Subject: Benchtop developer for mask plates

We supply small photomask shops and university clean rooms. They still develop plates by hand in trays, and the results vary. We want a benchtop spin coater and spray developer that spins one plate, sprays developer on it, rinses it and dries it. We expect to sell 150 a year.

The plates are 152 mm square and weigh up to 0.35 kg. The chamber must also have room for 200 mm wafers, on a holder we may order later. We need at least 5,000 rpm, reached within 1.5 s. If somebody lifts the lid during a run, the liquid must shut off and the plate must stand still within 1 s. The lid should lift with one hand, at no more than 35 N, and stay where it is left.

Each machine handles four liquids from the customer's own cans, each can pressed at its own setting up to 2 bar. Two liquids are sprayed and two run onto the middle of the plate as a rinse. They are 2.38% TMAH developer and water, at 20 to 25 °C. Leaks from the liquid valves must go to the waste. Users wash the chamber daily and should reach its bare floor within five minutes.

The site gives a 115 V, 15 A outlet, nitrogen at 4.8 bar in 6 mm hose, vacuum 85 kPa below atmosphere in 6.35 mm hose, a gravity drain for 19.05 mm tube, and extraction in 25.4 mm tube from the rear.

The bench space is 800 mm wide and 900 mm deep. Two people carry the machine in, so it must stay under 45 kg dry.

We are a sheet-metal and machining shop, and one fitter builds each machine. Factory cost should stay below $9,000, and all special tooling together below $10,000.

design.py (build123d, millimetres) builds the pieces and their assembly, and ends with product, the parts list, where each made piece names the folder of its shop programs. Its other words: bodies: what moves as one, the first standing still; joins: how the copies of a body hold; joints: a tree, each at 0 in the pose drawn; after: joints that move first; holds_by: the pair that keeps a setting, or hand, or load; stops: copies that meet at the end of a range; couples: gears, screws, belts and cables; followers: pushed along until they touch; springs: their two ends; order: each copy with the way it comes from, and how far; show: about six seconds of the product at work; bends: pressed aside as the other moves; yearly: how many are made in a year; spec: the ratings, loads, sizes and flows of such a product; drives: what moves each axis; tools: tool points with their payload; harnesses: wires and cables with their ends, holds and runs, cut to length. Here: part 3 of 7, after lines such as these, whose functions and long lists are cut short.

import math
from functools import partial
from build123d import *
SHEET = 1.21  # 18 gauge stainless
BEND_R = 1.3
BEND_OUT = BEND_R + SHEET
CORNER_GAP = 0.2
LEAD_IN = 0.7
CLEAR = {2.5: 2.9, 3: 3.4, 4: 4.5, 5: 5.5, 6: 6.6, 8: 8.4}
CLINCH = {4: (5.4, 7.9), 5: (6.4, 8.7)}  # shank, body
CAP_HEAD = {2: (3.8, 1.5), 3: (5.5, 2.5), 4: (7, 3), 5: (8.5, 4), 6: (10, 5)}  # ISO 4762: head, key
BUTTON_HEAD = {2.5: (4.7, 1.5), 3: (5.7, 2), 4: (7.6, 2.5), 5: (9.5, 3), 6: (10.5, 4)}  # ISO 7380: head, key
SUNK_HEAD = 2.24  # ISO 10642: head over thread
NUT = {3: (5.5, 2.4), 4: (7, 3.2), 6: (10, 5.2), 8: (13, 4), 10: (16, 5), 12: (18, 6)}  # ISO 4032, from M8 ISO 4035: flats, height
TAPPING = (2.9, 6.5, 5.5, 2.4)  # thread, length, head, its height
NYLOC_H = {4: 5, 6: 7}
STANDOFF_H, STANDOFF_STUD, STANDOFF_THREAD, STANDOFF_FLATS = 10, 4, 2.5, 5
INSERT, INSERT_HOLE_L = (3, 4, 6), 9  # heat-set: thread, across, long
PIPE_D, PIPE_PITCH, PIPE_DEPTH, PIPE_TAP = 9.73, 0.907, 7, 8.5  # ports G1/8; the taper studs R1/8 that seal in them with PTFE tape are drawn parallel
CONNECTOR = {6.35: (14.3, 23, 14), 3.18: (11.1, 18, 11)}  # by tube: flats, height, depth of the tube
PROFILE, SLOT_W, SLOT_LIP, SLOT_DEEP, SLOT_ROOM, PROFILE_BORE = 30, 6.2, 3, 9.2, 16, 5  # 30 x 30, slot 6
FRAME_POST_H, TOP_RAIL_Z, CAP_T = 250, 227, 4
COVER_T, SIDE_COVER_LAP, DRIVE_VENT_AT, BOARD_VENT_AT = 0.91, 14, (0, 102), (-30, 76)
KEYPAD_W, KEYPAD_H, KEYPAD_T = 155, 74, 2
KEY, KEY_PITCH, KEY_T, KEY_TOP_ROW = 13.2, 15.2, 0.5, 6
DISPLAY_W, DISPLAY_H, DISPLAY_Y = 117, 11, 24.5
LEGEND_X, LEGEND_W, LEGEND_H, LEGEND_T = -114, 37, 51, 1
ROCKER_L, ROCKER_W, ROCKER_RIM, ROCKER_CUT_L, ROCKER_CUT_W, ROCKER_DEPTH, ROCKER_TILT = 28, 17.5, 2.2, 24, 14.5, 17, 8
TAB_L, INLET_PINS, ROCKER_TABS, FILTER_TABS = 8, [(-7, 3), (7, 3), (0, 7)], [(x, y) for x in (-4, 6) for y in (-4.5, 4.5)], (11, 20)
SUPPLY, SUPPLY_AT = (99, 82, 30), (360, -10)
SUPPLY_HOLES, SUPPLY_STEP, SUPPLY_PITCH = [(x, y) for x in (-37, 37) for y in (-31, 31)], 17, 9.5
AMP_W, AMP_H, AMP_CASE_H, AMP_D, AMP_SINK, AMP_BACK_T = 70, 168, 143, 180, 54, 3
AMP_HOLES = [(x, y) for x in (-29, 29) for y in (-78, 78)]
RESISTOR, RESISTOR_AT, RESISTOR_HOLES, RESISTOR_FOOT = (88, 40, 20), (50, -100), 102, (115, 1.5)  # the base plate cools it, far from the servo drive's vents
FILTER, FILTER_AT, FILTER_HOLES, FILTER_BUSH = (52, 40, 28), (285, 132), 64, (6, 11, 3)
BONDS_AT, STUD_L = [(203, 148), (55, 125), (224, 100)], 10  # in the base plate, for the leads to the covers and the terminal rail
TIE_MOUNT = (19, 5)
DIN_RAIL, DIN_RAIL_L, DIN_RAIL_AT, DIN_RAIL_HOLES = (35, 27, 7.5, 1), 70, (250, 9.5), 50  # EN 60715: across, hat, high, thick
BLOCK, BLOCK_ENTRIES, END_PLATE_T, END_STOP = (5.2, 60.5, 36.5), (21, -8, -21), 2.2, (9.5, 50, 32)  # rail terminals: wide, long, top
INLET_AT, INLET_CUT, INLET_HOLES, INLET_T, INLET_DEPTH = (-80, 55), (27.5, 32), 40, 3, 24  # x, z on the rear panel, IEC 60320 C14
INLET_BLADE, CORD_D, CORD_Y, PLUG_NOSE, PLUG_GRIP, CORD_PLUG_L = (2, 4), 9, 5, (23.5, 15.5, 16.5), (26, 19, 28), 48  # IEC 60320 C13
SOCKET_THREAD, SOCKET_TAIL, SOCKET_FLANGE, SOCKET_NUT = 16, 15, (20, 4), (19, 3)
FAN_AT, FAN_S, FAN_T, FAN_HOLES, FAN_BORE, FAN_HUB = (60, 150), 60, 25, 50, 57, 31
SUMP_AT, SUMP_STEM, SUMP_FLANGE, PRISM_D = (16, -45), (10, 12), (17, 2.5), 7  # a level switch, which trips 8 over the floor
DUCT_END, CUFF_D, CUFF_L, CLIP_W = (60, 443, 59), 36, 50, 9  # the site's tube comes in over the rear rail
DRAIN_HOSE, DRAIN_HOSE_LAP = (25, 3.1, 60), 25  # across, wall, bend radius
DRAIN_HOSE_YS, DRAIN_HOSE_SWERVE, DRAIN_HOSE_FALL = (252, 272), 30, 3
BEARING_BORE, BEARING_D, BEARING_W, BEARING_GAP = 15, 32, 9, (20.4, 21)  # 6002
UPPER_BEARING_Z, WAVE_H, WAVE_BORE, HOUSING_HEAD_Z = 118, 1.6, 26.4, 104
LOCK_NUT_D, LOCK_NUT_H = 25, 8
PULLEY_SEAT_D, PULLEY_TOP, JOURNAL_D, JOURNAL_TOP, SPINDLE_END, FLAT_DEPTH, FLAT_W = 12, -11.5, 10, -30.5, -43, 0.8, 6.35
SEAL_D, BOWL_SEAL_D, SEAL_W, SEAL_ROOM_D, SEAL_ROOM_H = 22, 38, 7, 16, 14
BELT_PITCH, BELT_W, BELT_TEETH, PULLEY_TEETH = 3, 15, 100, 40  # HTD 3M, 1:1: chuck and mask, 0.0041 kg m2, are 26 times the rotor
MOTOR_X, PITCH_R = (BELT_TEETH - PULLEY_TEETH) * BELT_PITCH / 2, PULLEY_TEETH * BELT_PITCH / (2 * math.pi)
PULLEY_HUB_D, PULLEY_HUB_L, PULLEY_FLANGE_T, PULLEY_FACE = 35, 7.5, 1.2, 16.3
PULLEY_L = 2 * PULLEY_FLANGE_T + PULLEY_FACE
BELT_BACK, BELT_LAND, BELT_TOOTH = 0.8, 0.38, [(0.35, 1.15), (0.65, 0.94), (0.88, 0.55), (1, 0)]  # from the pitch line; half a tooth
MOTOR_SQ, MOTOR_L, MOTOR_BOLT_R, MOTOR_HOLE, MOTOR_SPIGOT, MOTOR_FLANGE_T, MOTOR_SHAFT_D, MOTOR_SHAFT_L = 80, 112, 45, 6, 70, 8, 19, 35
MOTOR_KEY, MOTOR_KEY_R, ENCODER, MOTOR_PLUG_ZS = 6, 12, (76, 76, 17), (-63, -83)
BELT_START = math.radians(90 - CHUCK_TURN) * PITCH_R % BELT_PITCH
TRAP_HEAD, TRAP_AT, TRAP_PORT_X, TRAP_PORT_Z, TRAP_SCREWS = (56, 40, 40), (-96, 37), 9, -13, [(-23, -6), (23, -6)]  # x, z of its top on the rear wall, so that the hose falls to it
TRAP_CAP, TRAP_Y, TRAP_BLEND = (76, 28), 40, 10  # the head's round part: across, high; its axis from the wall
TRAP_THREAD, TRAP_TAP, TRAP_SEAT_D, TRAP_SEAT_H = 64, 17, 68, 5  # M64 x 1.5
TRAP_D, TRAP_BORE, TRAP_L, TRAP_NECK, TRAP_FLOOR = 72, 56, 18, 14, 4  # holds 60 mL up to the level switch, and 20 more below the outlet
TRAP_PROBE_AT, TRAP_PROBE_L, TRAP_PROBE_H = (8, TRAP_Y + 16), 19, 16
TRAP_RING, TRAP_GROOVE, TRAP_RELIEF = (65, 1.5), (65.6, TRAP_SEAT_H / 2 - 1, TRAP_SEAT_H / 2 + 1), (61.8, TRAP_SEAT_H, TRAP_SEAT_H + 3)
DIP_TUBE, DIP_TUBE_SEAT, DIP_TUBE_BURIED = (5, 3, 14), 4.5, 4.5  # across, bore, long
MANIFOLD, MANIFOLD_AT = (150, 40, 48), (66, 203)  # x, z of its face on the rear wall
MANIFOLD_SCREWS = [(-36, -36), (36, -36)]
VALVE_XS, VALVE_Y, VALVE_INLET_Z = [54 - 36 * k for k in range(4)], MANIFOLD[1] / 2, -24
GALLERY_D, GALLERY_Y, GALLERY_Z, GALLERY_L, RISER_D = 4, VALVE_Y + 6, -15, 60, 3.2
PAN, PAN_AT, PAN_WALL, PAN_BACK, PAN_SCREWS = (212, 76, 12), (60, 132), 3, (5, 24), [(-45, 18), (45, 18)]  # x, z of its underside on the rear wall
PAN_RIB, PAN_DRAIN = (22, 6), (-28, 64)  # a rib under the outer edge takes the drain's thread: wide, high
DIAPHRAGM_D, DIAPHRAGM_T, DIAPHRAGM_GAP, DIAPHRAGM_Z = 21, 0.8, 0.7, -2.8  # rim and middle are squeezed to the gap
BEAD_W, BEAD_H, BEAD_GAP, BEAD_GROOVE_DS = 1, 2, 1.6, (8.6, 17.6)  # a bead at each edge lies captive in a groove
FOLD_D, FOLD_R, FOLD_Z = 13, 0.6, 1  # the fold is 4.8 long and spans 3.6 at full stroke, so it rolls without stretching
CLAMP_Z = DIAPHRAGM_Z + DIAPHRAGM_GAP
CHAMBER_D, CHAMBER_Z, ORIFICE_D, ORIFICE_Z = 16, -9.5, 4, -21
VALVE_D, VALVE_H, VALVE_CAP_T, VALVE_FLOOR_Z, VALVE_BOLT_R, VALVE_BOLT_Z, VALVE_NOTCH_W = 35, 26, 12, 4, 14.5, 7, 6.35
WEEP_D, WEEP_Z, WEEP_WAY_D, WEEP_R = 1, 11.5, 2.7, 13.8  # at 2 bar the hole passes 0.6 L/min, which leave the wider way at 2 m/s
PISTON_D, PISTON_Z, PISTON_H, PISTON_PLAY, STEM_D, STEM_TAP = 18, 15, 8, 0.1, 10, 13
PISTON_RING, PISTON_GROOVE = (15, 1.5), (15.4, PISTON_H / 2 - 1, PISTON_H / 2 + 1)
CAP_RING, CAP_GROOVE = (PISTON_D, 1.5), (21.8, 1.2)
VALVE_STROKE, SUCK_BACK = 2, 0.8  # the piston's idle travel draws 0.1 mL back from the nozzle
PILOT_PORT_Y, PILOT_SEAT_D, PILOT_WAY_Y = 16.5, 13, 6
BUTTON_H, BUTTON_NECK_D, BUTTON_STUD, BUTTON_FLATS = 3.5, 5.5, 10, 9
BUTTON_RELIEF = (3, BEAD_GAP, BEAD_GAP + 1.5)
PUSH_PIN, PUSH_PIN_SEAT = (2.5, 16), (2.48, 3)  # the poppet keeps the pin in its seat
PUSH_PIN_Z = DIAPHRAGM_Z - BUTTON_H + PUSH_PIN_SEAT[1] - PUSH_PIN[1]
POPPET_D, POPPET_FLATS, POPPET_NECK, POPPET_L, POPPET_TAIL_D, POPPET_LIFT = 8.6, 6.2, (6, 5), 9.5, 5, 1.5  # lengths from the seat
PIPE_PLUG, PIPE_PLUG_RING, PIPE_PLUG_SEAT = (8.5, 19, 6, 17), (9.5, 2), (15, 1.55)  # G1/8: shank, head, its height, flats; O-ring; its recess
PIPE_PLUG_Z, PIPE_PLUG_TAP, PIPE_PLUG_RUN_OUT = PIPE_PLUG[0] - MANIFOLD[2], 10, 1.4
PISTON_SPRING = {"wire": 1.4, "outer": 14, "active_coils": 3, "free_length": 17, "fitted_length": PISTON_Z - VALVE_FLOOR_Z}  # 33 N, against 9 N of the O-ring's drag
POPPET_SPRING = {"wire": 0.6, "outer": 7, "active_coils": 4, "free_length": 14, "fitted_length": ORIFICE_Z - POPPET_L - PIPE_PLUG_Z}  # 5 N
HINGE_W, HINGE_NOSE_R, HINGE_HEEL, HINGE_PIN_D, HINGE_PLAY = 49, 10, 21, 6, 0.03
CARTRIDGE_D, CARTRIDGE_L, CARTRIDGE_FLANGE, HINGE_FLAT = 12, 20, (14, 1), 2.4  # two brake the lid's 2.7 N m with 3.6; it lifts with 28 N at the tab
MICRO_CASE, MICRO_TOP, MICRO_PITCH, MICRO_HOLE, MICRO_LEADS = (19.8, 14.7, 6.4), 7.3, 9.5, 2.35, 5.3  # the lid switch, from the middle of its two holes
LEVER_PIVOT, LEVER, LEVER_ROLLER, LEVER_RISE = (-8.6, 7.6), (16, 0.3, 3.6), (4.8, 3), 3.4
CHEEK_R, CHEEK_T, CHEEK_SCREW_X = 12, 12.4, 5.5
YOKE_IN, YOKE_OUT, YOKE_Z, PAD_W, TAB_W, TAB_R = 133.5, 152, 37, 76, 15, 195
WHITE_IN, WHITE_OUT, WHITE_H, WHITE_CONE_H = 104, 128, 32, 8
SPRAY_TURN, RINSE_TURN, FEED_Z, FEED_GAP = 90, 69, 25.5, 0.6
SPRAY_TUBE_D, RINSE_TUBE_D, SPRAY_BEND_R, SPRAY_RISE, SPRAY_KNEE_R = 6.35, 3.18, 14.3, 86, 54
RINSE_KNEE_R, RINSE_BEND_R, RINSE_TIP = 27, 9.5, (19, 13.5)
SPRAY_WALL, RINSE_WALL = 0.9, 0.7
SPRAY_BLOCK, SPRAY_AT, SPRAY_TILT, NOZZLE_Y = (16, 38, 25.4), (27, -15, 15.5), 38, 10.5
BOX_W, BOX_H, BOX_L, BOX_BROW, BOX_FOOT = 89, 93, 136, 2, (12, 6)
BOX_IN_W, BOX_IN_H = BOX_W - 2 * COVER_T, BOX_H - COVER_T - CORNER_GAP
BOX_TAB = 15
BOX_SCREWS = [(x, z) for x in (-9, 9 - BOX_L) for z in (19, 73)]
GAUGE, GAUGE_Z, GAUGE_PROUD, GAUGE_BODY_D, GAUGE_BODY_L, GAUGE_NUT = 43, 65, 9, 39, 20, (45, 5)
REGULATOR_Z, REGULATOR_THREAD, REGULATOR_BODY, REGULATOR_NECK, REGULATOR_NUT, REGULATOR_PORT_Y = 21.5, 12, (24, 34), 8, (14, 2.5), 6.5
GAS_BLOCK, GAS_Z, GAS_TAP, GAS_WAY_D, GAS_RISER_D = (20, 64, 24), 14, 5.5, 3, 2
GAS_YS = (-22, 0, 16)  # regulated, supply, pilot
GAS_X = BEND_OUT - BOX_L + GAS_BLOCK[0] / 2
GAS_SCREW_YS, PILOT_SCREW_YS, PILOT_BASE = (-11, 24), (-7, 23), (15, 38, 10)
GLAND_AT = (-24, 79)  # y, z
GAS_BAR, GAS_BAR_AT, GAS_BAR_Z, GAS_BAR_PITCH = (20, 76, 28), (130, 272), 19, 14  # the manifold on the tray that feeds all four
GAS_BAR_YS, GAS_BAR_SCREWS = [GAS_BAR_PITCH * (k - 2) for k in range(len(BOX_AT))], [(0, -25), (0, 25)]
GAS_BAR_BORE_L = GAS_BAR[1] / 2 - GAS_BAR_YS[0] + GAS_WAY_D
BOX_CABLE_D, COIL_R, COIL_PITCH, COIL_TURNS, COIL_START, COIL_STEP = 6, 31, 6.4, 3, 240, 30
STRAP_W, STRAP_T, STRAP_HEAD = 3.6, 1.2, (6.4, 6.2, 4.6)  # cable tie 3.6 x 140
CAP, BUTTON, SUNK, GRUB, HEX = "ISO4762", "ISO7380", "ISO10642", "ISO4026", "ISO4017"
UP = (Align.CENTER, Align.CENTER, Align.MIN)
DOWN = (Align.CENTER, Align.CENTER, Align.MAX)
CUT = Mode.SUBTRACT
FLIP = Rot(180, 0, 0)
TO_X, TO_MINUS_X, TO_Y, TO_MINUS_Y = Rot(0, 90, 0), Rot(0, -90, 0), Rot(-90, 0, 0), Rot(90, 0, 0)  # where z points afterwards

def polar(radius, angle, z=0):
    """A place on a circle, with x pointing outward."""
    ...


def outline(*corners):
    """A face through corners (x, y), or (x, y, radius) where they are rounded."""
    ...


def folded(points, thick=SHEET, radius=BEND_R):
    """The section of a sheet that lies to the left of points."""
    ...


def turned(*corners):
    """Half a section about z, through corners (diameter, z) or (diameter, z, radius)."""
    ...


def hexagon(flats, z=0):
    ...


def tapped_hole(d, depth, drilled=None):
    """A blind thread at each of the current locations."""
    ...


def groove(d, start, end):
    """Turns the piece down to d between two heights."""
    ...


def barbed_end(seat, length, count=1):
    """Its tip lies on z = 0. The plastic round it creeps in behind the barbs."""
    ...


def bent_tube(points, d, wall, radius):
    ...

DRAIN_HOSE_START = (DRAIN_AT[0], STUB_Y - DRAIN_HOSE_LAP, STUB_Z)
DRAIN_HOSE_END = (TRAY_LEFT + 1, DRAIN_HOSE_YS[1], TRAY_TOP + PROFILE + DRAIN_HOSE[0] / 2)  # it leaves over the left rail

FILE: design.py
def make_spray_block():
    wide, long, high = SPRAY_BLOCK
    with BuildPart() as block:
        Box(wide, long, high, align=UP)
        with Locations(Pos(0, -NOZZLE_Y, high), Pos(0, -NOZZLE_Y) * FLIP, Pos(0, NOZZLE_Y) * FLIP):
            tapped_hole(PIPE_D, PIPE_TAP, high / 2 + 3)
        with Locations(Pos(0, -long / 2, high / 2) * TO_MINUS_Y):
            tapped_hole(5, long / 2 - NOZZLE_Y, long / 2 + NOZZLE_Y)  # the gallery, plugged
    return block.part


SPRAY_HEAD = Pos(*SPRAY_AT) * Rot(0, SPRAY_TILT, 0)
SPRAY_INLET = SPRAY_HEAD * Pos(0, -NOZZLE_Y, SPRAY_BLOCK[2])
SPRAY_STOP, RINSE_STOP = [CONNECTOR[d][1] - CONNECTOR[d][2] for d in (SPRAY_TUBE_D, RINSE_TUBE_D)]
SPRAY_PATH = [tuple(place.position) for place in (polar(WHITE_IN - FEED_GAP - SPRAY_STOP, SPRAY_TURN, FEED_Z), polar(SPRAY_KNEE_R, SPRAY_TURN, FEED_Z),
                                                  SPRAY_INLET * Pos(0, 0, SPRAY_RISE), SPRAY_INLET * Pos(0, 0, SPRAY_STOP))]
RINSE_PATH = [(WHITE_IN - FEED_GAP - RINSE_STOP, 0, FEED_Z), (RINSE_KNEE_R, 0, FEED_Z), (RINSE_TIP[0], 0, RINSE_TIP[1])]


def make_spray_tube():
    return bent_tube(SPRAY_PATH, SPRAY_TUBE_D, SPRAY_WALL, SPRAY_BEND_R)


def make_rinse_tube():
    return bent_tube(RINSE_PATH, RINSE_TUBE_D, RINSE_WALL, RINSE_BEND_R)


# ================================================================ vacuum trap
def make_trap_head():
    """Its back lies on y = 0 and its top on z = 0. The left port comes from the chuck; the right one, with the switch over it, goes to the valve."""
    wide, deep, high = TRAP_HEAD
    with BuildPart() as head:
        Box(wide, deep, high, align=(Align.CENTER, Align.MIN, Align.MAX))
        with BuildSketch(Plane.XY.offset(-high)) as plan:
            Rectangle(wide, deep, align=(Align.CENTER, Align.MIN))
            with Locations((0, TRAP_Y)):
                Circle(TRAP_CAP[0] / 2)
            fillet(plan.vertices().filter_by(lambda v: 1 < v.Y < TRAP_Y - 1), TRAP_BLEND)
        extrude(amount=TRAP_CAP[1])
        with Locations(TRAP_PROBE_AT):
            Hole(PIPE_D / 2)  # G1/8
        with Locations(Pos(0, TRAP_Y, -high) * FLIP):
            tapped_hole(TRAP_THREAD, TRAP_TAP)
            CounterSinkHole(TRAP_SEAT_D / 2, TRAP_SEAT_D / 2 + LEAD_IN, TRAP_SEAT_H + 0.5, 90)
        with Locations(*[Pos(x, 0, TRAP_PORT_Z) * TO_MINUS_Y for x in (-TRAP_PORT_X, TRAP_PORT_X)]):
            tapped_hole(PIPE_D, PIPE_TAP)
            Hole(GALLERY_D / 2, deep / 2)
        with Locations(Pos(-TRAP_PORT_X, deep / 2, -high) * FLIP):
            Hole(DIP_TUBE_SEAT / 2, high + TRAP_PORT_Z)
        with Locations((TRAP_PORT_X, deep / 2)):
            tapped_hole(PIPE_D, PIPE_TAP)
            Hole(RISER_D / 2)
        with Locations(*[Pos(x, deep, z) * TO_Y for x, z in TRAP_SCREWS]):
            Hole(CLEAR[5] / 2)
    return head.part

def make_trap_bowl():
    """Shows what liquid has been drawn down the spindle, and unscrews by hand. Its shoulder lies on z = 0."""
    land, floor = TRAP_SEAT_D - 0.1, TRAP_FLOOR - TRAP_L
    with BuildPart() as bowl:
        revolve(turned((0, -TRAP_L), (TRAP_D, -TRAP_L, 3), (TRAP_D, 0), (land, 0), (land, TRAP_SEAT_H), (TRAP_THREAD, TRAP_SEAT_H), (TRAP_THREAD, TRAP_NECK - 1),
                       (TRAP_THREAD - 2, TRAP_NECK), (TRAP_BORE, TRAP_NECK), (TRAP_BORE, floor), (0, floor)), Axis.Z)
        groove(*TRAP_GROOVE)
        groove(*TRAP_RELIEF)
    return bowl.part


def make_dip_tube():
    d, bore, long = DIP_TUBE
    with BuildPart() as tube:
        barbed_end(DIP_TUBE_SEAT, DIP_TUBE_BURIED)
        with Locations((0, 0, long)):
            Cylinder(d / 2, long - DIP_TUBE_BURIED, align=DOWN)
        Hole(bore / 2)
    return tube.part


# ================================================================ dispense valves
VALVE_INLET = Pos(0, MANIFOLD[1] - VALVE_Y, VALVE_INLET_Z) * TO_Y
GALLERIES = [Pos(MANIFOLD[0] / 2, GALLERY_Y, GALLERY_Z) * TO_X, Pos(-MANIFOLD[0] / 2, GALLERY_Y, GALLERY_Z) * TO_MINUS_X]  # spray from valves 1 and 2, rinse from 3 and 4


def make_dispense_manifold():
    """Its back lies on y = 0 and its face on z = 0. Liquid passes a poppet into the diaphragm's chamber and rises into a gallery; one gallery opens at each end."""
    long, deep, high = MANIFOLD
    with BuildPart() as manifold:
        Box(long, deep, high, align=(Align.CENTER, Align.MIN, Align.MAX))
        with Locations(*[(x, VALVE_Y) for x in VALVE_XS]):
            CounterBoreHole(CHAMBER_D / 2, DIAPHRAGM_D / 2, -DIAPHRAGM_Z, -CHAMBER_Z)
            Hole(ORIFICE_D / 2)
            with Locations((0, GALLERY_Y - VALVE_Y)):
                Hole(RISER_D / 2, -GALLERY_Z)
            with PolarLocations(VALVE_BOLT_R, 4, 45):
                Hole(INSERT[1] / 2, INSERT_HOLE_L)
            with Locations(Pos(0, 0, -high) * FLIP):
                tapped_hole(PIPE_D, PIPE_PLUG_TAP, high + ORIFICE_Z)
                Hole(PIPE_PLUG_SEAT[0] / 2, PIPE_PLUG_SEAT[1])
            with Locations(VALVE_INLET):
                tapped_hole(PIPE_D, PIPE_TAP)
                Hole(GALLERY_D / 2, deep - VALVE_Y)
        with Locations(*GALLERIES):
            tapped_hole(PIPE_D, PIPE_TAP)
            Hole(GALLERY_D / 2, GALLERY_L)
        with Locations(*[Pos(x, deep, z) * TO_Y for x, z in MANIFOLD_SCREWS]):
            Hole(CLEAR[5] / 2)
    return manifold.part


def pan_well():
    long, deep, _ = PAN
    with BuildSketch() as well:
        with Locations((0, PAN_BACK[0])):
            RectangleRounded(long - 2 * PAN_WALL, deep - PAN_BACK[0] - PAN_WALL, 9, align=(Align.CENTER, Align.MIN))
    return well.sketch


def make_drip_pan():
    """Catches what weeps from the valves and their fittings, and drains it to the waste. Its back lies on y = 0."""
    with BuildPart() as pan:
        Box(*PAN, align=(Align.CENTER, Align.MIN, Align.MIN))
        Box(PAN[0], *PAN_BACK, align=(Align.CENTER, Align.MIN, Align.MIN))
        with Locations((0, PAN[1])):
            Box(PAN[0], *PAN_RIB, align=(Align.CENTER, Align.MAX, Align.MAX))
        extrude(Plane.XY.offset(PAN_WALL) * pan_well(), PAN[2], mode=CUT)
        with Locations(*[Pos(x, 0, z) * TO_Y for x, z in PAN_SCREWS]):
            Hole(CLEAR[4] / 2)
        with Locations(PAN_DRAIN):
            Hole(PIPE_D / 2)  # G1/8
    return pan.part


WEEP = Pos(VALVE_D / 2, 0, WEEP_Z) * TO_X
PILOT_PORT = Pos(0, PILOT_PORT_Y, VALVE_CAP_T / 2) * TO_Y


def make_valve_cylinder():
    """Its spigot clamps the diaphragm's rim. The weep hole vents the spring's room, and leads what a torn diaphragm lets by straight down into the pan."""
    spigot, opening, room, stop = DIAPHRAGM_D - 0.1, STEM_D + 1, PISTON_SPRING["outer"] + 1, PISTON_Z - VALVE_STROKE
    recess, ledge, bead = CAP_GROOVE[0], VALVE_H - CAP_GROOVE[1], DIAPHRAGM_Z + BEAD_GAP
    with BuildPart() as cylinder:
        revolve(turned((CHAMBER_D, CLAMP_Z, 0.5), (BEAD_GROOVE_DS[1], CLAMP_Z), (BEAD_GROOVE_DS[1], bead), (spigot, bead), (spigot, 0), (VALVE_D, 0), (VALVE_D, VALVE_H),
                       (recess, VALVE_H), (recess, ledge), (PISTON_D + 0.6, ledge), (PISTON_D, ledge - 0.8), (PISTON_D, stop), (room, stop),
                       (room, VALVE_FLOOR_Z), (opening, VALVE_FLOOR_Z), (opening, 0), (CHAMBER_D, 0)), Axis.Z)
        with PolarLocations(VALVE_BOLT_R, 4, 45):
            Hole(CLEAR[3] / 2)
        with Locations((WEEP_R, 0, VALVE_H)):
            Hole(WEEP_WAY_D / 2, VALVE_H - WEEP_Z + 2)
        with Locations(WEEP):
            tapped_hole(3, VALVE_D / 2 - WEEP_R)  # plugged
            Hole(WEEP_D / 2, VALVE_D / 3)
    return cylinder.part


def make_valve_cap():
    """Pilot gas enters at the rim and the screws' heads lie in notches, so that two spanners swing freely over its face."""
    with BuildPart() as cap:
        Cylinder(VALVE_D / 2, VALVE_CAP_T, align=UP)
        chamfer(cap.edges().sort_by(Axis.Z)[-1], 0.5)
        Cylinder((PISTON_D - PISTON_PLAY) / 2, CAP_GROOVE[1] + 0.5, align=DOWN)
        with BuildSketch(Plane.XY.offset(VALVE_BOLT_Z)):
            with PolarLocations(VALVE_D / 2, 4, 45):
                SlotCenterToCenter(VALVE_D - 2 * VALVE_BOLT_R, VALVE_NOTCH_W)
        extrude(amount=VALVE_CAP_T, mode=CUT)
        with Locations((WEEP_R, 0), *PolarLocations(VALVE_BOLT_R, 4, 45)):
            Hole(CLEAR[3] / 2)
        Hole(2)  # M4, the screw that ends the piston's return
        with Locations(PILOT_PORT):
            Cylinder(PILOT_SEAT_D / 2, VALVE_D, align=UP, mode=CUT)
            tapped_hole(5, GAS_TAP)
            Hole(GAS_WAY_D / 2, PILOT_PORT_Y - PILOT_WAY_Y + 1.5)
        with Locations(Pos(0, PILOT_WAY_Y) * FLIP):
            Hole(GAS_RISER_D / 2, VALVE_CAP_T / 2)
    return cap.part


def make_valve_piston():
    with BuildPart() as piston:
        Cylinder((PISTON_D - PISTON_PLAY) / 2, PISTON_H, align=UP)
        chamfer(piston.edges().filter_by(GeomType.CIRCLE), 0.3)
        groove(*PISTON_GROOVE)
        Cylinder(STEM_D / 2, PISTON_Z - CLAMP_Z, align=DOWN)
        fillet(piston.edges().sort_by(Axis.Z)[0], 0.5)
        with Locations(Pos(0, 0, CLAMP_Z - PISTON_Z) * FLIP):
            tapped_hole(4, STEM_TAP)
            Hole(BEAD_GROOVE_DS[0] / 2, BEAD_GAP - DIAPHRAGM_GAP)
    return piston.part


def make_valve_button():
    """Clamps the diaphragm's middle to the piston, and carries the pin that opens the poppet."""
    top = BEAD_GAP + BUTTON_STUD
    with BuildPart() as button:
        revolve(turned((0, -BUTTON_H), (STEM_D, -BUTTON_H), (STEM_D, 0, 0.4), (BUTTON_NECK_D, 0), (BUTTON_NECK_D, BEAD_GAP),
                       (4, BEAD_GAP), (4, top - 0.5), (3, top), (0, top)), Axis.Z)  # M4
        groove(*BUTTON_RELIEF)
        Box(2 * STEM_D, BUTTON_FLATS, 4 * top, mode=Mode.INTERSECT)
        with Locations(Pos(0, 0, -BUTTON_H) * FLIP):
            CounterBoreHole(PUSH_PIN[0] / 2 - 0.1, PUSH_PIN_SEAT[0] / 2, PUSH_PIN_SEAT[1], BUTTON_H)
    return button.part


def make_poppet():
    """Its cone meets the orifice's edge on z = 0. Liquid passes the two flats; the tail guides the spring."""
    (neck, skirt), tip, tail = POPPET_NECK, PUSH_PIN_Z - SUCK_BACK - ORIFICE_Z, PIPE_PLUG_Z + POPPET_LIFT - ORIFICE_Z
    with BuildPart() as poppet:
        revolve(turned((0, tail), (POPPET_TAIL_D - 1, tail), (POPPET_TAIL_D, tail + 0.5), (POPPET_TAIL_D, -POPPET_L), (POPPET_D, -POPPET_L), (POPPET_D, -skirt),
                       (neck, -skirt), (neck, (ORIFICE_D - neck) / 2), (ORIFICE_D - 2 * tip, tip), (0, tip)), Axis.Z)
        Box(2 * POPPET_D, POPPET_FLATS, MANIFOLD[2], mode=Mode.INTERSECT)
    return poppet.part


def make_diaphragm():
    """Its wet side lies on z = 0; the liquid's pressure keeps the fold open."""
    inner, outer = BUTTON_NECK_D / 2, DIAPHRAGM_D / 2 - 0.1
    with BuildPart() as diaphragm:
        with BuildSketch(Plane.XZ):
            with Locations((inner, 0)):
                Rectangle(outer - inner, DIAPHRAGM_T, align=Align.MIN)
            with Locations((inner, 0), (outer - BEAD_W, 0)):
                Rectangle(BEAD_W, BEAD_H, align=Align.MIN)
            with Locations((FOLD_D / 2, 0)):
                SlotCenterToCenter(2 * FOLD_Z, 2 * (FOLD_R + DIAPHRAGM_T), rotation=90)
                SlotCenterToCenter(2 * FOLD_Z, 2 * FOLD_R, rotation=90, mode=CUT)
                Rectangle(FOLD_D, BEAD_H + FOLD_Z, align=(Align.CENTER, Align.MAX), mode=CUT)
        revolve(axis=Axis.Z)
    return diaphragm.part


def make_valve_plug():
    """Its head seats on the manifold over an O-ring, so the seal needs no preload."""
    long, head, high, flats = PIPE_PLUG
    with BuildPart() as plug:
        Cylinder(head / 2, high, align=UP)
        Box(head, flats, high, align=UP, mode=Mode.INTERSECT)
        Cylinder(PIPE_D / 2, long, align=DOWN)  # G1/8
        chamfer(plug.edges().sort_by(Axis.Z)[0], LEAD_IN)
    return plug.part


def coil_spring(wire, outer, fitted_length, **_):
    return make_plain_ring(outer - 2 * wire, outer, fitted_length)


def make_piston_spring():
    return coil_spring(**PISTON_SPRING)


def make_poppet_spring():
    return coil_spring(**POPPET_SPRING)


# ================================================================ gas control boxes
def make_box_chassis():
    y, low, high = BOX_IN_W / 2, BEND_OUT + CORNER_GAP, BOX_IN_H - BEND_R
    with BuildPart() as chassis:
        extrude(Plane.XZ * folded([(-BOX_L, BOX_IN_H), (-BOX_L, 0), (0, 0), (0, BOX_IN_H)]), y - low, both=True)
        with Locations((-BOX_L / 2, 0)):
            Box(BOX_L - 2 * low, BOX_IN_W - 2 * CORNER_GAP, SHEET, align=UP)
        for x, way in ((0, 1), (-BOX_L, -1)):
            extrude(Plane.XY.offset(low) * folded([(x - way * BOX_TAB, -way * y), (x, -way * y), (x, way * y), (x - way * BOX_TAB, way * y)]), high - low)
        with Locations(*[Pos(x, 0, z) * TO_Y for x, z in BOX_SCREWS]):
            Hole(1.15)
        with BuildSketch(Plane.YZ):
            for z, d in ((GAUGE_Z, GAUGE_BODY_D + 0.4), (REGULATOR_Z, REGULATOR_THREAD + 0.2)):
                with Locations((0, z)):
                    Circle(d / 2)
        extrude(amount=-SHEET, mode=CUT)
        with BuildSketch(Plane.YZ.offset(-BOX_L)):
            with Locations(GLAND_AT, *[(port, SHEET + GAS_Z) for port in GAS_YS]):
                Circle(6.2)
        extrude(amount=SHEET, mode=CUT)
        with Locations(*[(GAS_X, screw) for screw in GAS_SCREW_YS]):
            Hole(CLEAR[4] / 2)
    return chassis.part


def make_box_cover():
    y = BOX_W / 2
    with BuildPart() as cover:
        extrude(Plane.YZ.offset(BOX_BROW) * folded([(y, 0), (y, BOX_H), (-y, BOX_H), (-y, 0)], COVER_T), -BOX_L - 2 * BOX_BROW)
        with Locations(*[Pos(x, 0, z) * TO_Y for x, z in BOX_SCREWS]):
            Hole(CLEAR[3] / 2)
    return cover.part


def make_gas_block():
    """Supply and regulated gas pass straight through; the pilot valve on top joins the supply to the pilot port."""
    long, wide, high = GAS_BLOCK
    with BuildPart() as block:
        Box(long, wide, high, align=UP)
        with Locations(*[Pos(-long / 2, y, GAS_Z) * TO_MINUS_X for y in GAS_YS], *[Pos(long / 2, y, GAS_Z) * TO_X for y in GAS_YS[:2]]):
            tapped_hole(5, GAS_TAP)
            Hole(GAS_WAY_D / 2, long / 2 + 2)
        with Locations((0, GAS_YS[0], high)):
            tapped_hole(5, GAS_TAP)
        with Locations(*[(0, y, high) for y in GAS_YS]):
            Hole(GAS_RISER_D / 2, high - GAS_Z)
        with Locations(*[(0, y, high) for y in PILOT_SCREW_YS]):
            tapped_hole(3, 7)
        with Locations(*[Pos(0, y) * FLIP for y in GAS_SCREW_YS]):
            tapped_hole(4, 8)
    return block.part


GAS_BAR_INLET = Pos(0, GAS_BAR[1] / 2, GAS_BAR_Z) * TO_Y
GAS_BAR_OUTLETS = [Pos(GAS_BAR[0] / 2, y, GAS_BAR_Z) * TO_X for y in GAS_BAR_YS]


def make_gas_manifold():
    with BuildPart() as bar:
        Box(*GAS_BAR, align=UP)
        with Locations(GAS_BAR_INLET):
            tapped_hole(PIPE_D, PIPE_TAP, GAS_BAR_BORE_L)
        with Locations(*GAS_BAR_OUTLETS):
            Hole(2.5, GAS_BAR[0] / 2)  # M5
        with Locations(*[Pos(*at) * FLIP for at in GAS_BAR_SCREWS]):
            tapped_hole(4, 8)
    return bar.part


# ================================================================ bought: fasteners, feet and seals
def make_screw(standard, d, length):
    shank = [(0, -length), (0.8 * d, -length), (d, 0.1 * d - length)]
    if standard == CAP:
        (head, key), top = CAP_HEAD[d], d
        corners = [(d, 0), (head, 0), (head, 0.9 * d), (head - 0.2 * d, top)]
    elif standard == BUTTON:
        (head, key), top = BUTTON_HEAD[d], 0.55 * d
        corners = [(d, 0), (head, 0), (head, 0.1 * d), (0.68 * head, top, 0.45 * d)]
    elif standard == SUNK:
        key, top = BUTTON_HEAD[d][1], 0
        corners = [(d, (1 - SUNK_HEAD) * d / 2), (SUNK_HEAD * d, 0)]
    else:
        key, top, corners = d / 2, 0, [(d, 0)]
    with BuildPart() as screw:
        revolve(turned(*shank, *corners, (0, top)), Axis.Z)
        if standard == HEX:
            extrude(hexagon(NUT[d][0]), 0.7 * d)
        else:
            extrude(hexagon(key, top), -0.45 * d, mode=CUT)
    return screw.part


def make_tapping_screw():
    d, length, head, top = TAPPING
    with BuildPart() as screw:
        revolve(turned((0, -length), (0.6, -length), (d, 0.8 * d - length), (d, 0), (head, 0), (head, 0.6 * top, 1), (0.5 * head, top, 3), (0, top)), Axis.Z)
        with Locations(Pos(0, 0, top), Pos(0, 0, top) * Rot(0, 0, 90)):
            Box(2.8, 0.7, 2.6, mode=CUT)
    return screw.part


def make_nut(d, flats, high):
    with BuildPart() as nut:
        extrude(hexagon(flats), high)
        revolve(turned((d, 0), (0.98 * flats, 0), (1.18 * flats, 0.15 * high), (1.18 * flats, 0.85 * high), (0.98 * flats, high), (d, high)), Axis.Z, mode=Mode.INTERSECT)
    return nut.part


def make_nyloc_nut(d):
    flats, high = NUT[d]
    with BuildPart() as nut:
        add(make_nut(d, flats, high))
        revolve(turned((d, high), (0.94 * flats, high), (0.8 * flats, NYLOC_H[d]), (d, NYLOC_H[d])), Axis.Z)
    return nut.part


def make_plain_ring(bore, outside, high):
    with BuildPart() as ring:
        Cylinder(outside / 2, high, align=UP)
        Hole(bore / 2)
    return ring.part


def make_flanged_ring(bore, shank, flange, below, above):
    with BuildPart() as ring:
        revolve(turned((bore, -below), (shank, -below), (shank, 0), (flange, 0), (flange, above), (bore, above)), Axis.Z)
    return ring.part


def make_clinch_nut(d):
    return make_flanged_ring(d, *CLINCH[d], 0.9, 2)


def make_hinge_cartridge():
    return make_flanged_ring(HINGE_PIN_D + 0.02, CARTRIDGE_D + 0.06, CARTRIDGE_FLANGE[0], CARTRIDGE_L, CARTRIDGE_FLANGE[1])


def make_hinge_pin():
    with BuildPart() as pin:
        with Locations((0, 0, (PAD_W - HINGE_W) / 2)):
            Cylinder((HINGE_PIN_D - HINGE_PLAY) / 2, (PAD_W - HINGE_W) / 2 + CARTRIDGE_L, align=DOWN)
            chamfer(pin.edges().filter_by(GeomType.CIRCLE), 0.5)
            with Locations((HINGE_FLAT, 0)):
                Box(HINGE_PIN_D, HINGE_PIN_D, CHEEK_T - 2, align=(Align.MIN, Align.CENTER, Align.MAX), mode=CUT)
    return pin.part


def make_insert():
    bore, outside, long = INSERT
    with BuildPart() as insert:
        Cylinder(outside / 2, long, align=DOWN)
        Hole(bore / 2)
    return insert.part


def make_dowel(d, length):
    with BuildPart() as dowel:
        Cylinder(d / 2, length, align=UP)
        chamfer(dowel.edges().filter_by(GeomType.CIRCLE), 0.25)
    return dowel.part


def make_clinch_stud():
    with BuildPart() as stud:
        Cylinder(2, STUD_L, align=UP)
        chamfer(stud.edges().sort_by(Axis.Z)[-1], 0.45)
    return stud.part


def make_o_ring(bore, cord):
    with BuildPart() as ring:
        Torus((bore + cord) / 2, cord / 2)
    return ring.part


def make_standoff():
    with BuildPart() as standoff:
        extrude(hexagon(STANDOFF_FLATS), STANDOFF_H)
        Cylinder(STANDOFF_THREAD / 2, STANDOFF_STUD, align=DOWN)
        with Locations((0, 0, STANDOFF_H)):
            Hole(STANDOFF_THREAD / 2, 6)
    return standoff.part


def make_slot_nut():
    half = [(2.95, 0.9), (2.95, 0), (5.3, 0), (5.3, -3.2), (3.5, -5)]
    with BuildPart() as nut:
        extrude(Plane.YZ.offset(-6) * outline(*half, *[(-y, z) for y, z in half[::-1]]), 17, dir=(1, 0, 0))
        with Locations((9, 0, SLOT_LIP - SLOT_DEEP + 1.5)):
            Sphere(1.5)  # the sprung ball
        Hole(2.5)
    return nut.part


def make_rubber_foot(across, high, screw, seat):
    with BuildPart() as foot:
        revolve(turned((screw + 0.4, 0), (across, 0), (0.84 * across, -high, 0.1 * high), (2 * screw + 1, -high), (2 * screw + 1, -seat), (screw + 0.4, -seat)), Axis.Z)
    return foot.part


def make_box_foot():
    with BuildPart() as foot:
        Cone(0.42 * BOX_FOOT[0], BOX_FOOT[0] / 2, BOX_FOOT[1], align=DOWN)
    return foot.part


def make_profile_cap():
    with BuildPart() as cap:
        with BuildSketch():
            RectangleRounded(PROFILE, PROFILE, 2)
        extrude(amount=CAP_T)
        fillet(cap.edges().group_by(Axis.Z)[-1], 1)
        Cylinder(PROFILE_BORE / 2 + 0.045, 8, align=DOWN)
        with Locations((0, 0, CAP_T)):
            Hole(4, 1)
    return cap.part


def make_tie_mount():
    across, high = TIE_MOUNT
    with BuildPart() as mount:
        Box(across, across, 1.5, align=UP)
        Box(8, 9, high, align=UP)
        with Locations((0, 0, 1.5)):
            Box(across, 5, 2, align=UP, mode=CUT)
    return mount.part


def make_p_clip(bore, wide, thick, reach):
    """Its screw stands on the origin, and what it holds runs along x."""
    with BuildPart() as clip:
        with BuildSketch(Plane.YZ):
            with Locations((reach, 0)):
                Rectangle(reach + wide / 2, 2 * thick, align=(Align.MAX, Align.MIN))
            with Locations((reach, bore / 2 + thick)):
                Circle(bore / 2 + thick)
                Circle(bore / 2, mode=CUT)
        extrude(amount=wide / 2, both=True)
        Hole(CLEAR[5] / 2)
    return clip.part


def make_coil_tie():
    span = (COIL_TURNS - 1) * COIL_PITCH
    with BuildPart() as strap:
        with Locations((span / 2, 0, BOX_CABLE_D / 2)):
            Box(*STRAP_HEAD, align=UP)
        fillet(strap.edges().filter_by(Axis.Z), STRAP_T)
        with BuildSketch(Plane.XZ):
            SlotCenterToCenter(span, BOX_CABLE_D + 2 * STRAP_T)
            SlotCenterToCenter(span, BOX_CABLE_D, mode=CUT)
        extrude(amount=STRAP_W / 2, both=True)
    return strap.part


def make_grommet(hole, walls, lip):
    bore, flange = hole - 2 * lip, hole + 2 * lip
    with BuildPart() as grommet:
        revolve(turned((bore, 2.2, 0.5), (flange, 2.2, 1), (flange, 0), (hole, 0), (hole, -walls), (flange, -walls), (flange, -walls - 2.2, 1), (bore, -walls - 2.2, 0.5)), Axis.Z)
    return grommet.part


def make_cuff():
    with BuildPart() as cuff:
        Cylinder(CUFF_D / 2, CUFF_L)
        fillet(cuff.edges().filter_by(GeomType.CIRCLE), 2)
        Hole(12)
    return cuff.part


def make_drain_hose():
    """It runs level at first, then falls to its end, and passes under the exhaust duct."""
    x, y, z = Vector(DRAIN_HOSE_END) - Vector(DRAIN_HOSE_START)
    return bent_tube([(0, 0, 0), (0, DRAIN_HOSE_YS[0] - DRAIN_HOSE_START[1], 0), (-DRAIN_HOSE_SWERVE, y, z + DRAIN_HOSE_FALL), (x, y, z)], *DRAIN_HOSE)


def make_hose_clip(hose_d):
    with BuildPart() as clip:
        Cylinder(hose_d / 2 + 0.5, CLIP_W)
        with Locations(Pos(0, -hose_d / 2 - 3.5) * TO_X):
            Cylinder(4, 16)  # the worm's housing
        Hole(hose_d / 2 - 0.2)
    return clip.part


# ================================================================ bought: drive
def make_wave_washer():
    def crest(radius):
        turns, wave = [math.radians(10 * k) for k in range(36)], (WAVE_H - 0.4) / 2
        return Edge.make_spline([(radius * math.cos(turn), radius * math.sin(turn), wave + wave * math.cos(3 * turn)) for turn in turns], periodic=True)

    with BuildPart() as washer:
        extrude(Face.make_surface_from_curves(crest(WAVE_BORE / 2), crest(BEARING_D / 2 - 0.2)), 0.4, dir=(0, 0, 1))
    return washer.part


def make_spindle_nut():
    with BuildPart() as nut:
        revolve(turned((BEARING_BORE, 0), (BEARING_GAP[0], 0), (LOCK_NUT_D, 2), (LOCK_NUT_D, LOCK_NUT_H), (BEARING_BORE, LOCK_NUT_H)), Axis.Z)
        with PolarLocations(LOCK_NUT_D / 2, 3, 60):
            Box(4, 3, LOCK_NUT_H, align=UP, mode=CUT)
    return nut.part


def make_shaft_seal(shaft, outside, grip):
    """Its lip opens toward +z."""
    with BuildPart() as seal:
        revolve(turned((outside - 0.8, 0), (outside, 0.7), (outside, SEAL_W - 0.7), (outside - 0.8, SEAL_W), (outside - 3.4, SEAL_W), (outside - 3.4, 2), (shaft + 4.2, 2),
                       (shaft + 5, SEAL_W - 0.4), (shaft + 3.2, SEAL_W - 0.4), (shaft - grip, 5), (shaft + 2.9, 2), (shaft + 3.1, 0)), Axis.Z)
    return seal.part


def make_motor():
    with BuildPart() as motor:
        Box(MOTOR_SQ, MOTOR_SQ, MOTOR_L - ENCODER[2], align=DOWN)
        chamfer(motor.edges().filter_by(Axis.Z), 3)
        with Locations((0, 0, -MOTOR_L)):
            Box(*ENCODER, align=UP)
        Cylinder(MOTOR_SPIGOT / 2, 3, align=UP)
        with Locations(*[(0, MOTOR_SQ / 2, z) for z in MOTOR_PLUG_ZS]):
            Box(18, 18, 11)
        with Locations(*[polar(MOTOR_BOLT_R, 45 + 90 * k, -MOTOR_L) * FLIP for k in range(4)]):
            CounterBoreHole(MOTOR_HOLE / 2, MOTOR_HOLE, MOTOR_L - MOTOR_FLANGE_T)
        Hole(MOTOR_SHAFT_D / 2 + 0.1, 0.8 * MOTOR_L)
    return motor.part


def make_motor_shaft():
    with BuildPart() as shaft:
        with Locations((0, 0, MOTOR_SHAFT_L)):
            Cylinder(MOTOR_SHAFT_D / 2, MOTOR_SHAFT_L + 0.75 * MOTOR_L, align=DOWN)
        chamfer(shaft.edges().group_by(Axis.Z)[-1], 0.5)
        with Locations((MOTOR_KEY_R / 2, 0, MOTOR_SHAFT_L - 3.5)):
            Box(MOTOR_KEY_R, MOTOR_KEY, 22, align=DOWN)
    return shaft.part


def toothed_wheel():
    """Its middle lies on z = 0, and a groove toward +x."""
    tips = PITCH_R - BELT_LAND
    gap = outline((0.3, 1), (-1.28, 0.92, 0.88), (-1.28, -0.92, 0.88), (0.3, -1))
    with BuildPart() as wheel:
        with BuildSketch():
            Circle(tips)
            with PolarLocations(tips, PULLEY_TEETH):
                add(gap, mode=CUT)
        extrude(amount=PULLEY_FACE / 2, both=True)
        with Locations((0, 0, -PULLEY_L / 2), (0, 0, PULLEY_FACE / 2)):
            Cylinder(tips + 2.2, PULLEY_FLANGE_T, align=UP)
    return wheel.part


def make_spindle_pulley():
    with BuildPart() as pulley:
        add(toothed_wheel())
        Hole(PULLEY_SEAT_D / 2)
        with Locations(TO_X):
            Cylinder(2.5, PITCH_R, align=UP, mode=CUT)  # M5
    return pulley.part


HUB_SCREW = Pos(0, 0, (PULLEY_L + PULLEY_HUB_L) / 2) * TO_X


def make_motor_pulley():
    with BuildPart() as pulley:
        add(toothed_wheel())
        with Locations((0, 0, PULLEY_L / 2)):
            Cylinder(PULLEY_HUB_D / 2, PULLEY_HUB_L, align=UP)
        Hole(MOTOR_SHAFT_D / 2)
        Box(MOTOR_KEY_R + 0.3, MOTOR_KEY, 2 * PULLEY_L, align=(Align.MIN, Align.CENTER, Align.CENTER), mode=CUT)
        with Locations(HUB_SCREW):
            Cylinder(2, PULLEY_HUB_D, align=UP, mode=CUT)  # M4
    return pulley.part


def on_belt(along, out):
    """The point that lies so far along the belt, clockwise from where it leaves the spindle's pulley, and so far outside the pitch line."""
    half, along = divmod(along, BELT_TEETH * BELT_PITCH / 2)
    turn, side = max(along - MOTOR_X, 0) / PITCH_R, -1 if half % 2 else 1
    return MOTOR_X / 2 + side * (min(along, MOTOR_X) - MOTOR_X / 2 + (PITCH_R + out) * math.sin(turn)), side * (PITCH_R + out) * math.cos(turn)


def make_belt():
    tooth = [(-along, deep) for along, deep in BELT_TOOTH[::-1]] + BELT_TOOTH
    with BuildPart() as belt:
        with BuildSketch():
            SlotCenterPoint((MOTOR_X / 2, 0), (MOTOR_X, 0), 2 * (PITCH_R + BELT_BACK))
            Polygon(*[on_belt(BELT_START + k * BELT_PITCH + along, -BELT_LAND - deep) for k in range(BELT_TEETH) for along, deep in tooth][::-1], align=None, mode=CUT)
        extrude(amount=BELT_W / 2, both=True)
    return belt.part


# ================================================================ bought: electrics
def make_keypad():
    with BuildPart() as keypad:
        with BuildSketch():
            RectangleRounded(KEYPAD_W, KEYPAD_H, 3)
            with Locations((0, DISPLAY_Y)):
                Rectangle(DISPLAY_W, DISPLAY_H, mode=CUT)
        extrude(amount=KEYPAD_T)
    return keypad.part


def make_key():
    with BuildPart() as key:
        with BuildSketch():
            RectangleRounded(KEY, KEY, 1.6)
        extrude(amount=KEY_T)
        chamfer(key.edges().group_by(Axis.Z)[-1], 0.3)
    return key.part

def make_slab(long, wide, high):
    with BuildPart() as slab:
        Box(long, wide, high, align=UP)
    return slab.part


def make_switch_housing():
    end, panel = ROCKER_CUT_L / 2, LEGEND_T + SHEET
    with BuildPart() as housing:
        with BuildSketch():
            RectangleRounded(ROCKER_L, ROCKER_W, 1)
        extrude(amount=ROCKER_RIM)
        chamfer(housing.edges().group_by(Axis.Z)[-1], 0.5)
        Box(ROCKER_CUT_L - 0.3, ROCKER_CUT_W - 0.3, ROCKER_DEPTH, align=DOWN)
        for side in (-1, 1):  # snap wedges
            extrude(Plane.XZ * outline((side * (end - 0.2), -panel), (side * (end + 0.5), -panel), (side * (end - 0.2), -11)), 3, both=True)
        Box(ROCKER_CUT_L - 2.3, ROCKER_CUT_W - 1.7, 11, mode=CUT)
        with Locations(Pos(0, 0, ROCKER_RIM / 2) * TO_Y):
            Cylinder(0.65, ROCKER_CUT_W - 0.8, mode=CUT)
        with Locations(*[(x, y, -ROCKER_DEPTH) for x, y in ROCKER_TABS]):
            Box(0.8, 4.8, TAB_L, align=DOWN)
    return housing.part


def make_switch_rocker():
    radius, top = ROCKER_CUT_L / 2 - 1.3, ROCKER_RIM
    high = top + radius * math.tan(math.radians(ROCKER_TILT))
    with BuildPart() as rocker:
        extrude(Plane.XZ * outline((0, top, 40), (radius, high), (radius, -2), (-radius, -2), (-radius, high)), ROCKER_CUT_W / 2 - 1, both=True)
        with Locations(TO_Y):
            Cylinder(radius - 0.05, ROCKER_W, mode=Mode.INTERSECT)
            Cylinder(0.6, ROCKER_CUT_W - 0.9)
    return rocker.part


def make_drive_sink():
    with BuildPart() as sink:
        Box(AMP_W, AMP_H, AMP_BACK_T, align=UP)
        Box(AMP_W, AMP_CASE_H, AMP_SINK, align=UP)
        with Locations((0, 0, 5)):
            with GridLocations(AMP_W / 8, 1, 7, 1):
                Box(3, AMP_H, AMP_SINK - 9, align=UP, mode=CUT)
        with Locations(*AMP_HOLES):
            Hole(2.5)
    return sink.part


def make_drive_housing():
    face = AMP_D - 2
    with BuildPart() as housing:
        with Locations((0, 0, AMP_SINK)):
            Box(AMP_W, AMP_CASE_H, face - AMP_SINK, align=UP)
        fillet(housing.edges().filter_by(Axis.Y).group_by(Axis.Z)[-1], 4)
        with Locations((0, 0, (AMP_SINK + AMP_D) / 2)):
            with GridLocations(AMP_W / 8, AMP_CASE_H, 6, 2):
                Box(2, 4, 60, mode=CUT)  # vents
        with Locations((0, 57, face)):
            Box(30, 17, 2, align=UP)  # display and keys
        with Locations(*[(8, y, face) for y in (29, 7, -17, -46)]):
            Box(12, 16, 8, mode=CUT)  # sockets for bus, signals and encoder
        with Locations((-8, -11, face)):
            Box(12, 88, 10, mode=CUT)  # terminals for mains, resistor and motor
    return housing.part


def make_brake_resistor():
    with BuildPart() as resistor:
        Box(*RESISTOR, align=UP)
        chamfer(resistor.edges().filter_by(Axis.X).group_by(Axis.Z)[-1], 3)
        Box(RESISTOR_FOOT[0], RESISTOR[1], RESISTOR_FOOT[1], align=UP)
        with GridLocations(RESISTOR_HOLES, 1, 2, 1):
            Hole(CLEAR[4] / 2)
    return resistor.part


def make_supply():
    long, wide, high = SUPPLY
    with BuildPart() as supply:
        Box(long, wide, 1.5, align=UP)
        with Locations((-SUPPLY_STEP / 2, 0)):
            Box(long - SUPPLY_STEP, wide, high, align=UP)
            with Locations((0, 0, high)):
                with GridLocations(8, 1, 8, 1):
                    Box(4, 60, 2, mode=CUT)  # vents
        with Locations(((long - SUPPLY_STEP) / 2 - 1, 0)):
            Box(SUPPLY_STEP - 2, wide, 6, align=UP)
            Box(SUPPLY_STEP - 2, 5 * SUPPLY_PITCH, high - 13, align=UP)
            with GridLocations(1, SUPPLY_PITCH, 1, 6):
                Box(SUPPLY_STEP - 2, 1.5, high - 5, align=UP)
            with GridLocations(1, SUPPLY_PITCH, 1, 5):
                Cylinder(3.3, high - 10.5, align=UP)  # terminal screws
        with Locations(*SUPPLY_HOLES):
            Hole(1.5, 4)
    return supply.part


def make_filter():
    with BuildPart() as case:
        Box(*FILTER, align=UP)
        fillet(case.edges().filter_by(Axis.Z), 3)
        with BuildSketch():
            SlotCenterToCenter(FILTER_HOLES, 12)
            with GridLocations(FILTER_HOLES, 1, 2, 1):
                Circle(CLEAR[4] / 2, mode=CUT)
        extrude(amount=1)
    return case.part


def make_terminal_rail():
    across, hat, high, thick = DIN_RAIL
    half = [(hat / 2, 0), (hat / 2, high - thick), (across / 2, high - thick)]
    with BuildPart() as rail:
        extrude(Plane.YZ * folded([(-y, z) for y, z in half[::-1]] + half, thick, 0.8), DIN_RAIL_L / 2, both=True)
        with GridLocations(DIN_RAIL_HOLES, 1, 2, 1):
            Hole(CLEAR[4] / 2)
    return rail.part


def make_rail_block(wide, long, top):
    """A housing whose two lips snap under the rail's flanges."""
    across, _, high, thick = DIN_RAIL
    lip, wall = across / 2 - 0.6, across / 2 + 0.1
    half = [(wall, high), (wall, high - thick), (lip, high - thick), (wall + 0.5, 3), (long / 2, 3), (long / 2, top - 5), (long / 2 - 5, top)]
    with BuildPart() as block:
        with BuildSketch(Plane.YZ):
            Polygon(*half, *[(-y, z) for y, z in half[::-1]], align=None)
            with Locations((wall + 2.2, 3), (wall - 0.6, 3)):
                Rectangle(1.2, 16, align=(Align.CENTER, Align.MIN), mode=CUT)  # one lip stands on a springy arm
        extrude(amount=wide / 2, both=True)
    return block.part


def make_rail_terminal():
    with BuildPart() as block:
        add(make_rail_block(*BLOCK))
        with Locations(*[(0, y, BLOCK[2]) for y in BLOCK_ENTRIES]):
            Hole(2, 10)
            with Locations((0, 4.5)):
                Box(3, 3, 3, mode=CUT)  # the release button
    return block.part


def make_inlet():
    with BuildPart() as inlet:
        with BuildSketch():
            RectangleRounded(INLET_CUT[0] + 3.5, INLET_CUT[1] + 4, 2)
            SlotCenterToCenter(INLET_HOLES, 10)
        extrude(amount=INLET_T)
        with BuildSketch():
            RectangleRounded(INLET_CUT[0] - 0.4, INLET_CUT[1] - 0.4, 2.3)
        extrude(amount=-INLET_DEPTH)
        with BuildSketch(Plane.XY.offset(INLET_T)):
            Polygon((-12.3, -3.3), (12.3, -3.3), (12.3, 8.3), (7.3, 13.3), (-7.3, 13.3), (-12.3, 8.3), align=None)
        extrude(amount=-16.5, mode=CUT)
        with Locations(*[(x, y, 1.5) for x, y in INLET_PINS]):
            Box(*INLET_BLADE, 16, align=DOWN)
        with Locations(*[(x, y, -INLET_DEPTH) for x, y in INLET_PINS]):
            Box(0.8, 6.3, TAB_L, align=DOWN)
        with BuildSketch(Plane.XY.offset(INLET_T)):  # fuse drawer
            with Locations((0, -10)):
                Rectangle(24, 8)
                Rectangle(23, 7, mode=CUT)
        extrude(amount=-1.5, mode=CUT)
        with Locations((-INLET_HOLES / 2, 0, INLET_T), (INLET_HOLES / 2, 0, INLET_T)):
            CounterSinkHole(CLEAR[3] / 2, 1.5 * SUNK_HEAD, counter_sink_angle=90)
    return inlet.part


def make_cord_plug():
    """Its shoulder lies on z = 0."""
    with BuildPart() as plug:
        Box(*PLUG_NOSE, align=DOWN)
        chamfer(plug.edges().filter_by(Axis.Z).group_by(Axis.Y)[-1], 5)
        with BuildSketch():
            RectangleRounded(*PLUG_GRIP[:2], 4)
        extrude(amount=PLUG_GRIP[2])
        chamfer(plug.edges().group_by(Axis.Z)[-1], 2)
        revolve(turned((0, PLUG_GRIP[2]), (CORD_D + 6, PLUG_GRIP[2]), (CORD_D + 2.5, CORD_PLUG_L), (0, CORD_PLUG_L)), Axis.Z)
        with Locations(*[(x, y - CORD_Y) for x, y in INLET_PINS]):
            Box(INLET_BLADE[0] - 0.04, INLET_BLADE[1] - 0.04, PLUG_NOSE[2], align=DOWN, mode=CUT)
    return plug.part


def make_socket():
    flange, high = SOCKET_FLANGE
    with BuildPart() as socket:
        revolve(turned((0, -SOCKET_TAIL), (SOCKET_THREAD, -SOCKET_TAIL), (SOCKET_THREAD, 0), (flange, 0), (flange, high, 0.5), (12, high), (12, -5), (8.4, -5), (8.4, 3.5), (0, 3.5)), Axis.Z)
        with PolarLocations(2.75, 4, 45):
            Hole(0.55, 5)
    return socket.part


def make_fan_frame():
    with BuildPart() as frame:
        with BuildSketch():
            RectangleRounded(FAN_S, FAN_S, 4)
            Circle(FAN_BORE / 2, mode=CUT)
            with GridLocations(FAN_HOLES, FAN_HOLES, 2, 2):
                Circle(2.15, mode=CUT)
        extrude(amount=FAN_T)
        Cylinder(FAN_HUB / 2, 3, align=UP)
        with PolarLocations(FAN_S / 4, 3, -90):
            Box(FAN_BORE / 2, 3.8, 3, align=UP)
    return frame.part


def make_fan_rotor():
    with BuildPart() as rotor:
        with Locations((0, 0, FAN_T / 2 + 1.5)):
            Cylinder(FAN_HUB / 2, FAN_T - 3.8)
            with Locations(*[polar(19.5, 360 / 7 * k) * Rot(55, 0, 0) for k in range(7)]):
                Box(15, 22, 1)
    return rotor.part


def make_lid_switch():
    with BuildPart() as switch:
        with Locations((0, MICRO_TOP)):
            Box(*MICRO_CASE, align=(Align.CENTER, Align.MAX, Align.MIN))
        chamfer(switch.edges().filter_by(Axis.Z), 0.4)
        with GridLocations(MICRO_PITCH, 1, 2, 1):
            Hole(MICRO_HOLE / 2)
        with Locations((*LEVER_PIVOT, MICRO_CASE[2] / 2)):
            Cylinder(0.65, LEVER[2] + 0.2, mode=CUT)
    return switch.part


def make_switch_lever():
    long, thick, wide = LEVER
    with BuildPart() as lever:
        Cylinder(0.6, wide)
        Box(*LEVER, align=(Align.MIN, Align.CENTER, Align.CENTER))
        with Locations(*[(long, 0, side * (wide - thick) / 2) for side in (-1, 1)]):
            Box(2, LEVER_RISE + 0.8, thick, align=(Align.CENTER, Align.MIN, Align.CENTER))
        with Locations((long, LEVER_RISE)):
            Cylinder(LEVER_ROLLER[0] / 2, LEVER_ROLLER[1])
            Cylinder(0.6, wide + 0.4)
    return lever.part


# ================================================================ bought: vacuum, gas and liquid
def make_sump_switch():
    """Its flange lies on z = 0, and its prism points up."""
    (d, long), (flats, high) = SUMP_STEM, SUMP_FLANGE
    with BuildPart() as switch:
        revolve(turned((0, -long), (d - 1, -long), (d, 0.5 - long), (d, high), (PRISM_D, high), (0, high + PRISM_D / 2)), Axis.Z)
        extrude(hexagon(flats), high)
    return switch.part
